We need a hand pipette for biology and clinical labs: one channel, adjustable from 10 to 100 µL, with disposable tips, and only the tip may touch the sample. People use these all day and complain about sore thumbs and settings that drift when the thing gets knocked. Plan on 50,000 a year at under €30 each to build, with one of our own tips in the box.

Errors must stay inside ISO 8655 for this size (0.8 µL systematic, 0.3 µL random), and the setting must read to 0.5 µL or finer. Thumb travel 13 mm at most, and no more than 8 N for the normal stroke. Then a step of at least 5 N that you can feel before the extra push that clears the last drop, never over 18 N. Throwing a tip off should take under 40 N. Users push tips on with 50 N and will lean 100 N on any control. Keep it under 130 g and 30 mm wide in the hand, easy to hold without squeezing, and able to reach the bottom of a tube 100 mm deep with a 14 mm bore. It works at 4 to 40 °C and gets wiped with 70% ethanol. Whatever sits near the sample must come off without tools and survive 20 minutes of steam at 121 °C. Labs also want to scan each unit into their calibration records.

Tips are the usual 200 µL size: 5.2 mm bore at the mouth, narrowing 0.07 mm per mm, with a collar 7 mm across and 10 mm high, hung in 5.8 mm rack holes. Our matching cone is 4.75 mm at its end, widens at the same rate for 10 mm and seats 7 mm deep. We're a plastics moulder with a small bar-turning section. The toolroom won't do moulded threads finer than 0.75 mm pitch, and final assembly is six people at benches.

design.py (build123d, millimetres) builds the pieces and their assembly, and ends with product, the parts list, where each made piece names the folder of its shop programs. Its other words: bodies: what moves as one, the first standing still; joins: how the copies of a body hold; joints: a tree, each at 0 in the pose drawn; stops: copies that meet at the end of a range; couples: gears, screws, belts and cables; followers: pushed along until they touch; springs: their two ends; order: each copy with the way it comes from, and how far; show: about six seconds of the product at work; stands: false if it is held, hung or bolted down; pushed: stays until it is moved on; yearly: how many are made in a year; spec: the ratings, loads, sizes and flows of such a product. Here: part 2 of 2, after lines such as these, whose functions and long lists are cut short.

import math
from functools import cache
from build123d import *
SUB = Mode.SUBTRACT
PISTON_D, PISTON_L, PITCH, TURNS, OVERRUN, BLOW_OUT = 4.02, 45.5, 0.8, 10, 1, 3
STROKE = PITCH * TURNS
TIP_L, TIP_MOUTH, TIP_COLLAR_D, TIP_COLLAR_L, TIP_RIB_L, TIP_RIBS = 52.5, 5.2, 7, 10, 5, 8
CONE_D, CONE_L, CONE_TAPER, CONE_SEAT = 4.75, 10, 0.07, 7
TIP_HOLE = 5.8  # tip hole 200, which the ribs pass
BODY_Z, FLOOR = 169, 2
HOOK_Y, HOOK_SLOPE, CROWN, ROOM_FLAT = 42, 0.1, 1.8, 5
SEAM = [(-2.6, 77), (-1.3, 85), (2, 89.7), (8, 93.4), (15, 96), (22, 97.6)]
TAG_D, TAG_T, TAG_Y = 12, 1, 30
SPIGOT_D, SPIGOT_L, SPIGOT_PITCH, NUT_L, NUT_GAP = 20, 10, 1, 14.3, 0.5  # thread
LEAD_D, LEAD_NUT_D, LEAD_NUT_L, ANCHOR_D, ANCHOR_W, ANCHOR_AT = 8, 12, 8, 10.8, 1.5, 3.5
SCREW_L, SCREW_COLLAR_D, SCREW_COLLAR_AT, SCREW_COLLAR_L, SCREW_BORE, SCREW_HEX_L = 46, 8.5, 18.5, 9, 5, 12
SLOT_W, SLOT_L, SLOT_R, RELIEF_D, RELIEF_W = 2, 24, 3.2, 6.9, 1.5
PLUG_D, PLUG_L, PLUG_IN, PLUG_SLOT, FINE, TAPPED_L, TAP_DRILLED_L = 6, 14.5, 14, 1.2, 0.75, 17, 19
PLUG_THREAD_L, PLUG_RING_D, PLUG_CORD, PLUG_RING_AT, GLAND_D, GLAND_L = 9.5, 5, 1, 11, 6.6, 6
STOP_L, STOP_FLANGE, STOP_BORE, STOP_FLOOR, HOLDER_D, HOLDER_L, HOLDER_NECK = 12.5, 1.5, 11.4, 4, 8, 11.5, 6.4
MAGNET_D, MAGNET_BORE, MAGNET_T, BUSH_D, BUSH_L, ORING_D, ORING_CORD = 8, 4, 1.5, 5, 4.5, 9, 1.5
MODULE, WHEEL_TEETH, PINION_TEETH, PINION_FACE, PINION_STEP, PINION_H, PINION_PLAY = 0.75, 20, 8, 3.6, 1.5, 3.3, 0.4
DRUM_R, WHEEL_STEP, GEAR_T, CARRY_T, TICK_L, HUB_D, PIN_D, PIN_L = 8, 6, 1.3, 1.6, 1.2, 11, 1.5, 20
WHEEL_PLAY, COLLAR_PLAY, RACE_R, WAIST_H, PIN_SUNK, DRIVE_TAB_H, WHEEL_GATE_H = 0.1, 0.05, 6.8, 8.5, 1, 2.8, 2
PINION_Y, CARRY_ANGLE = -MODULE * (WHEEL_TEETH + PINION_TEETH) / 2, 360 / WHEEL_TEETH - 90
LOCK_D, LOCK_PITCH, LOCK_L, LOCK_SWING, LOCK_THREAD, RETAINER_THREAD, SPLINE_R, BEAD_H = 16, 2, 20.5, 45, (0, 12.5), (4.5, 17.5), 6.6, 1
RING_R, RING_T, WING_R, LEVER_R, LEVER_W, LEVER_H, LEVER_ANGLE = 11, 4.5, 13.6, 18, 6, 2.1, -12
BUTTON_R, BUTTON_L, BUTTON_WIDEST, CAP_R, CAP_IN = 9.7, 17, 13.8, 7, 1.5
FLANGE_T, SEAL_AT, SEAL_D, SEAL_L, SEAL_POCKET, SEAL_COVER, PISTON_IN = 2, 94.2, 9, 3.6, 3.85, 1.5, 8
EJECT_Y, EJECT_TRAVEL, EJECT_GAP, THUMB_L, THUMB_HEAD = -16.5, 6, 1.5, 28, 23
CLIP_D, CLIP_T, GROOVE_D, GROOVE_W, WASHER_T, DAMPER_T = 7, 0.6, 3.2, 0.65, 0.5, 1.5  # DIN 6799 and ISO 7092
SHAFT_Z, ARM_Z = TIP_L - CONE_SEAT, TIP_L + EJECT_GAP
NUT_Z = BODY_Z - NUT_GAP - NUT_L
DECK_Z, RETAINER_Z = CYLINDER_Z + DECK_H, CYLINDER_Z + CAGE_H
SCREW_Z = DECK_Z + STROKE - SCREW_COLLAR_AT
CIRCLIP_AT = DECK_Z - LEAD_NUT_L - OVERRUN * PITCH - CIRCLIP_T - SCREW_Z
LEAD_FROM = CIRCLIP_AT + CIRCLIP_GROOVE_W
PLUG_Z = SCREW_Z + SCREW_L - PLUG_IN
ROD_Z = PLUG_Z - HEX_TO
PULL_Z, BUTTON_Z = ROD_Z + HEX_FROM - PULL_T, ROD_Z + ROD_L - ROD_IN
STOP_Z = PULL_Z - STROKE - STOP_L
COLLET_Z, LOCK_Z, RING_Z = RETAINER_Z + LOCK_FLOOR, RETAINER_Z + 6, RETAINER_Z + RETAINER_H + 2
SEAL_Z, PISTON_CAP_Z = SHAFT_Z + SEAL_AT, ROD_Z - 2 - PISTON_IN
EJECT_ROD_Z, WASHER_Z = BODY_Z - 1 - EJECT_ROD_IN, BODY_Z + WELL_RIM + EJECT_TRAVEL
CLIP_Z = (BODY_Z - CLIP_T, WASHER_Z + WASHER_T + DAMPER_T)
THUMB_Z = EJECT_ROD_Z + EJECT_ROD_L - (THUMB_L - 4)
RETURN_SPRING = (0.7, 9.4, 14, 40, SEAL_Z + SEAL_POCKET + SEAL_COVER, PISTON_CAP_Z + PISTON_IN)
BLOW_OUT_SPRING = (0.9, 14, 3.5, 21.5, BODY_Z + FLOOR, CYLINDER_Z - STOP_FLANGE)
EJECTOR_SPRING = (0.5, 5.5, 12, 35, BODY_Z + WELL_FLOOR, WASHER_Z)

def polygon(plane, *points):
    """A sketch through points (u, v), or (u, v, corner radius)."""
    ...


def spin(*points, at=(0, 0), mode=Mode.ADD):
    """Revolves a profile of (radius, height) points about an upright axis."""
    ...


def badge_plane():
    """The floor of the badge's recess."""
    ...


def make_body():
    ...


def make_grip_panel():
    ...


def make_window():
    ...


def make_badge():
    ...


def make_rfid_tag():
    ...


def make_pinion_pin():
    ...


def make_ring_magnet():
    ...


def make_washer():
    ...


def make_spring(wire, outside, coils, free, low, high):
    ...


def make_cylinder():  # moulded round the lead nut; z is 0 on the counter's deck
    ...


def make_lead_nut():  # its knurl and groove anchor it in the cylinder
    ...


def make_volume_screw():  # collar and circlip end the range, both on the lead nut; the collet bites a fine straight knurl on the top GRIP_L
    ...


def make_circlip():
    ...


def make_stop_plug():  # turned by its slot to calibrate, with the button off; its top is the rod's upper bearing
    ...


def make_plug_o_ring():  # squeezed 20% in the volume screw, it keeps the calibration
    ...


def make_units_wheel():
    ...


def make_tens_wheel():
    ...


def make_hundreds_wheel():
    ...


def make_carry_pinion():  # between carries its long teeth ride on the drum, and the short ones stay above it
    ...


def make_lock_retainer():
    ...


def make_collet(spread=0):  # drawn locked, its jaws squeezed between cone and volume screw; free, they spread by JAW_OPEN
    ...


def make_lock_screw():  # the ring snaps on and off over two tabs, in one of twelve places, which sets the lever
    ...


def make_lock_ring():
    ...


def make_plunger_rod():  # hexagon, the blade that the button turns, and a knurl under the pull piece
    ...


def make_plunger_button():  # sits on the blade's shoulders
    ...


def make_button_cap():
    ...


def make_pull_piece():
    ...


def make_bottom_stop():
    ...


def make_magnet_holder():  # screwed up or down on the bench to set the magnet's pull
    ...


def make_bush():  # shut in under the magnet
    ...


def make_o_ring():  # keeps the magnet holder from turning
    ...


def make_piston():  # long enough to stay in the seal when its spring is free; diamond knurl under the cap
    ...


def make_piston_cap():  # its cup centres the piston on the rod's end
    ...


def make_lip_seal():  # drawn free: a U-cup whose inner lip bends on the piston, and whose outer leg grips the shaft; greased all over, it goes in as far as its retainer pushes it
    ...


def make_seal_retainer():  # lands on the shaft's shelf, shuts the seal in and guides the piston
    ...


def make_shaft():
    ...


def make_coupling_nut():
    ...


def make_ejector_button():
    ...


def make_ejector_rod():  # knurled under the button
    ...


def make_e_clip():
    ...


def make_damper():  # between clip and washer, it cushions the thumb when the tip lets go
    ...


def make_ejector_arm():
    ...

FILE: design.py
def make_tip():
    shoulder, mouth = TIP_L - TIP_COLLAR_L, TIP_MOUTH / 2
    low = shoulder - TIP_RIB_L
    with BuildPart() as part:
        spin((0, 0), (0.55, 0), (2.55, low), (2.7, shoulder), (TIP_COLLAR_D / 2 - 0.25, shoulder), (TIP_COLLAR_D / 2, TIP_L), (0, TIP_L))
        for k in range(TIP_RIBS):
            extrude(polygon(Plane.XZ.rotated((0, 0, 360 * k / TIP_RIBS)), (2.2, low), (TIP_HOLE / 2 - 0.15, low), (TIP_HOLE / 2 - 0.05, shoulder), (2.2, shoulder)), 0.3, both=True)
        spin((0, 0), (0.25, 0), (2.1, low), (mouth - CONE_TAPER * TIP_COLLAR_L / 2, shoulder), (mouth, TIP_L), (0, TIP_L), mode=SUB)
    return part.part


def at(z, y=0, turn=0):
    return Location((0, y, z), (0, 0, turn))


if __name__ == "__main__":
    pinion, clip = make_carry_pinion(), make_e_clip()
    tag_place = Location((0, TAG_Y, BODY_Z + SEAM[-1][1] + HOOK_SLOPE * (TAG_Y - SEAM[-1][0])), (180 + math.degrees(math.atan(HOOK_SLOPE)), 0, 0))
    assembly = Compound(children=[
        at(BODY_Z) * make_body(),  # Body-1
        at(BODY_Z) * make_grip_panel(),  # Grip panel-1
        at(BODY_Z) * make_window(),  # Window-1
        at(BODY_Z) * badge_plane().location * make_badge(),  # Badge-1
        tag_place * make_rfid_tag(),  # RFID tag-1
        at(DECK_Z) * make_cylinder(),  # Cylinder-1
        at(DECK_Z - LEAD_NUT_L) * make_lead_nut(),  # Lead nut-1
        at(SCREW_Z) * make_volume_screw(),  # Volume screw-1
        at(SCREW_Z + CIRCLIP_AT) * make_circlip(),  # Circlip-1
        at(PLUG_Z) * make_stop_plug(),  # Stop plug-1
        at(PLUG_Z + PLUG_RING_AT) * make_plug_o_ring(),  # Plug O-ring-1
        at(DECK_Z + 0.1) * make_units_wheel(),  # Units wheel-1
        at(DECK_Z + WHEEL_STEP) * make_tens_wheel(),  # Tens wheel-1
        at(DECK_Z + 2 * WHEEL_STEP) * make_hundreds_wheel(),  # Hundreds wheel-1
        *[at(DECK_Z + PINION_H + k * WHEEL_STEP, PINION_Y) * pinion for k in range(2)],  # Carry pinion
        at(DECK_Z - PIN_SUNK, PINION_Y) * make_pinion_pin(),  # Pinion pin-1
        at(RETAINER_Z) * make_lock_retainer(),  # Lock retainer-1
        at(COLLET_Z) * make_collet(),  # Collet-1
        at(LOCK_Z, turn=LEVER_ANGLE) * make_lock_screw(),  # Lock screw-1
        at(RING_Z, turn=LEVER_ANGLE) * make_lock_ring(),  # Lock ring-1
        at(ROD_Z) * make_plunger_rod(),  # Plunger rod-1
        at(BUTTON_Z) * make_plunger_button(),  # Plunger button-1
        at(BUTTON_Z + BUTTON_L - CAP_IN) * make_button_cap(),  # Button cap-1
        at(PULL_Z) * make_pull_piece(),  # Pull piece-1
        at(STOP_Z) * make_bottom_stop(),  # Bottom stop-1
        at(STOP_Z) * make_magnet_holder(),  # Magnet holder-1
        at(STOP_Z + HOLDER_L - MAGNET_T) * make_ring_magnet(),  # Ring magnet-1
        at(STOP_Z + HOLDER_L - MAGNET_T - BUSH_L - 0.2) * make_bush(),  # Bush-1
        at(STOP_Z + HOLDER_NECK - ORING_CORD / 2 - 0.1) * make_o_ring(),  # O-ring-1
        at(BLOW_OUT_SPRING[4]) * make_spring(*BLOW_OUT_SPRING),  # Blow-out spring-1
        at(PISTON_CAP_Z + PISTON_IN - PISTON_L) * make_piston(),  # Piston-1
        at(PISTON_CAP_Z) * make_piston_cap(),  # Piston cap-1
        at(RETURN_SPRING[4]) * make_spring(*RETURN_SPRING),  # Return spring-1
        at(SEAL_Z + SEAL_POCKET) * make_seal_retainer(),  # Seal retainer-1
        at(SEAL_Z + SEAL_POCKET - SEAL_L) * make_lip_seal(),  # Lip seal-1
        at(SHAFT_Z) * make_shaft(),  # Shaft-1
        at(NUT_Z) * make_coupling_nut(),  # Coupling nut-1
        at(THUMB_Z, EJECT_Y) * make_ejector_button(),  # Ejector button-1
        at(EJECT_ROD_Z, EJECT_Y) * make_ejector_rod(),  # Ejector rod-1
        at(EJECTOR_SPRING[4], EJECT_Y) * make_spring(*EJECTOR_SPRING),  # Ejector spring-1
        at(WASHER_Z, EJECT_Y) * make_washer(),  # Washer-1
        *[at(z, EJECT_Y) * clip for z in CLIP_Z],  # E-clip
        at(CLIP_Z[1] - DAMPER_T / 2, EJECT_Y) * make_damper(),  # Damper-1
        at(ARM_Z) * make_ejector_arm(),  # Ejector arm-1
        at(0) * make_tip(),  # Tip-1
    ])


def made(name, material, finish, **more):
    return {name: {"folder": name.lower().replace(" ", "_").replace("-", "_"), "material": material, "finish": finish, **more}}


def thread(male, d, pitch, z0, z1):
    return {"male": male, "d": d, "pitch": pitch, "from": [0, 0, z0], "to": [0, 0, z1]}


def joint(name, kind, moves, axis, span=None, on="frame", y=0, **more):
    return {"name": name, "type": kind, "on": on, "moves": moves, "at": [0, y, DECK_Z], "axis": axis, **({"range": span} if span else {}), **more}


def seated(copy, spring, body, y=0):
    return {"copy": copy, "from": ["frame", [0, y, spring[4]]], "to": [body, [0, y, spring[5]]]}


def put(copy, way=None, travel=0):
    return {"put": [copy], **({"from": way, "travel": travel} if way else {})}


def act(name, moves, start, end, grip, spot, by, curve):
    return {"act": name, "joint": moves, "from": start, "to": end, "grip": grip, "at": spot, "hold": "Body-1", "by": by, "curve": curve, "source": "worked"}


LEVER_END, BUTTON_RIM, BUTTON_TOP = [3.3, 15.5, RING_Z + 3], [BUTTON_R, 0, BUTTON_Z + BUTTON_WIDEST], [0, 0, BUTTON_Z + BUTTON_L + 1]
PLUNGER_LOAD = ["Return spring-1", ["Lip seal-1", "Piston-1"], "Ring magnet-1"]
UP, DOWN, SIDE, BACK, FRONT = [0, 0, 1], [0, 0, -1], [1, 0, 0], [0, 1, 0], [0, -1, 0]
WHITE, BLUE, BLACK, STEEL, POM = "#eef0f2 plastic", "#24387c plastic", "black plastic", "stainless steel", "acetal (POM)"
product = {
    "name": "Manual single-channel pipette, 10 to 100 uL",
    "yearly": 50000,
    "pieces": {
        **made("Body", "PC-ABS", WHITE, threads=[thread(True, SPIGOT_D, SPIGOT_PITCH, -SPIGOT_L, 0)]),
        **made("Grip panel", "PC-ABS", BLUE),
        **made("Window", "PC", "clear"),
        **made("Badge", "PET", "aluminium"),  # metallised and self-adhesive
        **made("Cylinder", "PBT-GF30", BLACK),
        **made("Lead nut", "stainless steel 303", STEEL, threads=[thread(False, LEAD_D, PITCH, 0, LEAD_NUT_L)]),
        **made("Volume screw", "brass C360", "brass", threads=[thread(True, LEAD_D, PITCH, LEAD_FROM, SCREW_COLLAR_AT - RELIEF_W), thread(False, PLUG_D, FINE, SCREW_L - TAPPED_L, SCREW_L - GLAND_L)]),
        **made("Stop plug", POM, BLACK, threads=[thread(True, PLUG_D, FINE, 0, PLUG_THREAD_L)]),
        **made("Units wheel", POM, WHITE),
        **made("Tens wheel", POM, WHITE),
        **made("Hundreds wheel", POM, WHITE),
        **made("Carry pinion", "PA6", BLACK),
        **made("Lock retainer", "PC-ABS", BLUE, threads=[thread(False, LOCK_D, LOCK_PITCH, *RETAINER_THREAD)]),
        **made("Collet", POM, WHITE, flexible=True),
        **made("Lock screw", POM, BLACK, threads=[thread(True, LOCK_D, LOCK_PITCH, *LOCK_THREAD)]),  # thread and cone are greased, the jaws dry
        **made("Lock ring", "PC-ABS", BLUE),
        **made("Plunger rod", "stainless steel 303", STEEL),
        **made("Plunger button", "PC-ABS", WHITE),
        **made("Button cap", "PC-ABS", "#1fae8a plastic"),
        **made("Pull piece", "stainless steel 430", STEEL),
        **made("Bottom stop", POM, WHITE, threads=[thread(False, HOLDER_D, FINE, 0, STOP_FLOOR)]),
        **made("Magnet holder", "PA6", BLACK, threads=[thread(True, HOLDER_D, FINE, 0, STOP_FLOOR + 0.5)]),
        **made("Bush", "PTFE", WHITE),
        **made("Blow-out spring", "stainless spring steel 301", STEEL),
        **made("Return spring", "stainless spring steel 301", STEEL),
        **made("Ejector spring", "stainless spring steel 301", STEEL),
        **made("Piston", "stainless steel 316", STEEL),  # greased, like the lead thread and the hexagon; grease is no piece
        **made("Piston cap", "PVDF", WHITE),
        **made("Seal retainer", "PPSU", BLACK),
        **made("Lip seal", "rubber FKM", "black rubber"),
        **made("Shaft", "PVDF", WHITE),
        **made("Coupling nut", "PP", BLUE, threads=[thread(False, SPIGOT_D, SPIGOT_PITCH, NUT_L - SPIGOT_L, NUT_L)]),
        **made("Ejector button", POM, WHITE),
        **made("Ejector rod", "stainless steel 303", STEEL),
        **made("Ejector arm", "PP", WHITE),
        **made("Tip", "PP medical", "clear"),
        "RFID tag": {"bought": "passive RFID disc tag 12 x 1, self-adhesive", "finish": BLACK, "material": "PET", "grams": 0.2},
        "Ring magnet": {"bought": "NdFeB ring magnet 8 x 4 x 1.5, N35, nickel plated", "finish": "nickel", "grams": 0.4},
        "O-ring": {"bought": "ORING 9x1.5", "material": "rubber NBR"},
        "Plug O-ring": {"bought": "ORING 5x1", "material": "rubber NBR"},
        "Damper": {"bought": "ORING 4x1.5", "material": "silicone", "finish": "white rubber"},
        "Pinion pin": {"bought": "ISO2338 1.5x20", "material": "stainless steel 303", "finish": STEEL},
        "Washer": {"bought": "small washer ISO 7092, 4.3 x 8 x 0.5", "material": "stainless steel 304", "finish": STEEL, "grams": 0.14},
        "Circlip": {"bought": "retaining ring for shafts DIN 471 7 x 0.8", "material": "stainless spring steel 301", "finish": STEEL, "grams": 0.2},
        "E-clip": {"bought": "DIN6799 3.2", "material": "stainless spring steel 301", "finish": STEEL},
    },
    "bodies": {
        "frame": ["Body-1"],
        "screw": ["Volume screw-1", "Stop plug-1", "Plug O-ring-1", "Circlip-1"],
        "plunger": ["Plunger rod-1", "Plunger button-1", "Button cap-1", "Pull piece-1"],
        "piston": ["Piston-1", "Piston cap-1"],
        "bottom stop": ["Bottom stop-1", "Magnet holder-1", "Ring magnet-1", "Bush-1", "O-ring-1"],
        "lock": ["Lock screw-1", "Lock ring-1"],
        "units": ["Units wheel-1"], "tens": ["Tens wheel-1"], "hundreds": ["Hundreds wheel-1"],
        "first carry": ["Carry pinion-1"], "second carry": ["Carry pinion-2"],
        "ejector": ["Ejector button-1", "Ejector rod-1", "Ejector arm-1", "Washer-1", "E-clip-1", "E-clip-2", "Damper-1"],
        "tip": ["Tip-1"],
    },
    "joins": [
        ["Grip panel-1", "Body-1", "snap"], ["Lock retainer-1", "Body-1", "snap"], ["Badge-1", "Body-1", "glue"], ["RFID tag-1", "Body-1", "glue"], ["Window-1", "Body-1", "glue"],
        ["Cylinder-1", "Lead nut-1", "overmould"], ["Lock ring-1", "Lock screw-1", "snap"], ["Circlip-1", "Volume screw-1", "snap"],
        ["Plunger button-1", "Plunger rod-1", "snap"], ["Button cap-1", "Plunger button-1", "glue"], ["Pull piece-1", "Plunger rod-1", "press"],
        ["Ring magnet-1", "Magnet holder-1", "glue"], ["Piston-1", "Piston cap-1", "press"],
        ["Ejector button-1", "Ejector rod-1", "press"], ["Ejector arm-1", "Ejector rod-1", "snap"],
        ["E-clip-1", "Ejector rod-1", "snap"], ["E-clip-2", "Ejector rod-1", "snap"],
    ],
    "joints": [
        joint("lock", "screw", "lock", UP, [0, LOCK_SWING], pitch=LOCK_PITCH, holds_by=["Collet-1", "Lock screw-1"]),
        joint("dial", "screw", "screw", UP, [-360 * TURNS, 360 * OVERRUN], pitch=PITCH, after={"lock": LOCK_SWING}, holds_by=["Collet-1", "Volume screw-1"]),
        joint("plunger", "slide", "plunger", DOWN, [0, STROKE + BLOW_OUT], on="screw", holds_by="hand"),  # the return spring lifts it through the piston; its travel is the set stroke and the blow-out
        joint("piston", "slide", "piston", DOWN, [-OVERRUN * PITCH, STROKE + BLOW_OUT]),
        joint("blow-out", "slide", "bottom stop", DOWN, [0, BLOW_OUT]),
        joint("units", "hinge", "units", UP),
        joint("first carry", "hinge", "first carry", UP, y=PINION_Y),
        joint("tens", "hinge", "tens", UP),
        joint("second carry", "hinge", "second carry", UP, y=PINION_Y),
        joint("hundreds", "hinge", "hundreds", UP),
        joint("eject", "slide", "ejector", DOWN, [0, EJECT_TRAVEL], y=EJECT_Y),
        joint("tip", "slide", "tip", DOWN, [0, 12], loose=True, holds_by=["Tip-1", "Shaft-1"]),
    ],
    "stops": [
        {"joint": "lock", "at": LOCK_SWING, "between": ["Lock ring-1", "Lock retainer-1"]},
        {"joint": "dial", "at": 360 * OVERRUN, "between": ["Circlip-1", "Lead nut-1"]},
        {"joint": "dial", "at": -360 * TURNS, "between": ["Volume screw-1", "Lead nut-1"]},
        {"joint": "plunger", "at": 0, "between": ["Plunger rod-1", "Stop plug-1"]},
        {"joint": "blow-out", "at": BLOW_OUT, "between": ["Bottom stop-1", "Body-1"]},
        {"joint": "blow-out", "at": 0, "between": ["Bottom stop-1", "Cylinder-1"]},
        {"joint": "eject", "at": 0, "between": ["E-clip-1", "Body-1"]},
        {"joint": "eject", "at": EJECT_TRAVEL, "between": ["Washer-1", "Body-1"]},
    ],
    "couples": [
        {"follows": "units", "drive": "dial", "ratio": 1, "between": ["Units wheel-1", "Volume screw-1"]},
        {"follows": "hundreds", "drive": "second carry", "ratio": -PINION_TEETH / WHEEL_TEETH, "between": ["Hundreds wheel-1", "Carry pinion-2"]},
    ],
    "followers": [
        {"joint": "piston", "between": ["Piston cap-1", "Plunger rod-1"], "toward": -1},
        {"joint": "blow-out", "between": ["Bottom stop-1", "Pull piece-1"], "toward": -1},
        {"joint": "first carry", "between": ["Carry pinion-1", "Units wheel-1"], "pushed": True},
        {"joint": "tens", "between": ["Tens wheel-1", "Carry pinion-1"], "pushed": True},  # always in mesh, like the hundreds wheel
        {"joint": "second carry", "between": ["Carry pinion-2", "Tens wheel-1"], "pushed": True},
        {"joint": "tip", "between": ["Tip-1", "Ejector arm-1"], "pushed": True},
    ],
    "springs": [
        seated("Return spring-1", RETURN_SPRING, "piston"),
        seated("Blow-out spring-1", BLOW_OUT_SPRING, "bottom stop"),
        seated("Ejector spring-1", EJECTOR_SPRING, "ejector", EJECT_Y),
    ],
    "order": [
        {"group": "plunger", "steps": [put("Plunger rod-1"), put("Pull piece-1", DOWN, 35)]},
        {"group": "magnet unit", "steps": [put("Magnet holder-1"), put("Bush-1", UP, 8), put("Ring magnet-1", UP, 5), put("O-ring-1", DOWN, 10), put("Bottom stop-1", DOWN, 15)]},
        {"group": "plug", "steps": [put("Stop plug-1"), put("Plug O-ring-1", UP, 6)]},
        {"group": "volume unit", "steps": [
            put("Cylinder-1"), put("Lead nut-1", UP, 27),  # these two come out of the mould as one
            put("Pinion pin-1", UP, 22), put("Units wheel-1", UP, 22), put("Carry pinion-1", UP, 18),
            put("Tens wheel-1", UP, 18), put("Carry pinion-2", UP, 12), put("Hundreds wheel-1", UP, 12), put("Volume screw-1", UP, 30), put("@plug", UP, 16),
            put("Circlip-1", DOWN, 35), put("@plunger", DOWN, 105), put("@magnet unit", DOWN, 25)]},
        {"group": "ejector rod", "steps": [put("Ejector rod-1"), put("E-clip-2", SIDE, 8), put("Damper-1", DOWN, 60), put("Washer-1", DOWN, 60), put("Ejector spring-1", DOWN, 60)]},
        {"group": "piston", "steps": [put("Piston cap-1"), put("Piston-1", DOWN, 12)]},
        {"group": "liquid end", "steps": [put("Shaft-1"), put("Lip seal-1", UP, 25), put("Seal retainer-1", UP, 22), put("Return spring-1", UP, 20), put("@piston", UP, 50)]},
        put("Body-1"), put("@ejector rod", UP, 120), put("E-clip-1", SIDE, 18),
        put("Blow-out spring-1", UP, 105), put("@volume unit", UP, 100), put("Lock retainer-1", UP, 50), put("Collet-1", UP, 46), put("Lock screw-1", UP, 40),
        put("Lock ring-1", UP, 28), put("Ejector button-1", UP, 40),
        put("RFID tag-1", DOWN, 10), put("Window-1", BACK, 10), put("Grip panel-1", BACK, 50), put("Badge-1", FRONT, 5),
        put("@liquid end", DOWN, 20), put("Coupling nut-1", DOWN, 130), put("Ejector arm-1", DOWN, 130), put("Tip-1", DOWN, 12),
        put("Plunger button-1", UP, 16), put("Button cap-1", UP, 5),
    ],
    "show": [
        {"move": {"plunger": STROKE}, "seconds": 0.6}, {"move": {"plunger": 0}, "seconds": 0.8},
        {"move": {"plunger": STROKE + BLOW_OUT}, "seconds": 0.8}, {"move": {"plunger": 0}, "seconds": 0.5},
        {"move": {"lock": LOCK_SWING}, "seconds": 0.4}, {"move": {"dial": -720}, "seconds": 1.4}, {"move": {"lock": 0}, "seconds": 0.4},
        {"move": {"eject": EJECT_GAP}, "seconds": 0.15, "steady": True}, {"move": {"eject": EJECT_TRAVEL, "tip": 12}, "seconds": 0.45}, {"move": {"eject": 0}, "seconds": 0.4},
    ],
    "stands": False,
    "spec": {
        "size": [None, None, 292], "grams": 118,
        "mates": [["Shaft-1", "tip cone 200"], ["Tip-1", "tip 200"]],
        "wetted": ["Tip-1", "Shaft-1", "Lip seal-1", "Piston-1"],  # only the tip touches the sample, the others its vapour
        "meets": ["water", "ethanol", "autoclave"], "range_c": [4, 121],  # only liquid end, arm and tip are autoclaved, never the handle
        "work": [{"drive": "plunger", "by": "finger", "out": "piston", "travel": STROKE + BLOW_OUT, "newtons": 1}],
        "loads": [{"joint": "plunger", "newtons": 100}, {"joint": "eject", "newtons": 100}, {"on": "Shaft-1", "newtons": 100, "way": UP, "at": [0, 0, SHAFT_Z]}],
        "flows": [{"of": "air", "bar": 0.1, "in": [0, 0, SEAL_Z - 16], "out": [0, 0, SHAFT_Z + 1], "bore": 1.5}],
        "acts": [
            act("unlock volume", "lock", 0, LOCK_SWING, "Lock ring-1", LEVER_END, [["Collet-1", "Lock screw-1"]], [[0, 190], [11, 20], [35, 5], [LOCK_SWING, 5]]),
            act("volume dial", "dial", 0, -3240, "Plunger button-1", BUTTON_RIM, ["Return spring-1", ["Volume screw-1", "Lead nut-1"], "grease"], [[0, 15], [-3240, 20]]),
            act("lock volume", "lock", LOCK_SWING, 0, "Lock ring-1", LEVER_END, [["Collet-1", "Lock screw-1"]], [[LOCK_SWING, 5], [35, 5], [11, 25], [0, 250]]),
            act("tip on", "tip", CONE_SEAT, 0, "Tip-1", [TIP_COLLAR_D / 2, 0, TIP_L - 2], [["Tip-1", "Shaft-1"]], [[CONE_SEAT, 0], [0.6, 0], [0, 45]]),  # the pipette is pushed into a racked tip
            act("plunger first stop", "plunger", 0, STROKE, "Button cap-1", BUTTON_TOP, PLUNGER_LOAD, [[0, 3.6], [6, 5.1], [STROKE, 4.7]]),
            act("draw up", "plunger", STROKE, 0, "Button cap-1", BUTTON_TOP, PLUNGER_LOAD, [[STROKE, -3.7], [6, -4.1], [0, -2.6]]),
            act("plunger blow-out", "plunger", STROKE - 0.5, STROKE + BLOW_OUT, "Button cap-1", BUTTON_TOP, PLUNGER_LOAD + ["Blow-out spring-1"],
                [[STROKE - 0.5, 5], [STROKE - 0.1, 4.7], [STROKE + 0.1, 12.2], [STROKE + BLOW_OUT, 15.4]]),
            act("tip eject", "eject", 0, EJECT_TRAVEL, "Ejector button-1", [0, EJECT_Y, THUMB_Z + THUMB_L - 1.5], ["Ejector spring-1", ["Tip-1", "Shaft-1"]],
                [[0, 3], [EJECT_GAP, 3.6], [EJECT_GAP + 0.1, 33], [EJECT_GAP + 0.6, 3.9], [EJECT_TRAVEL, 5.5]]),
        ],
    },
}
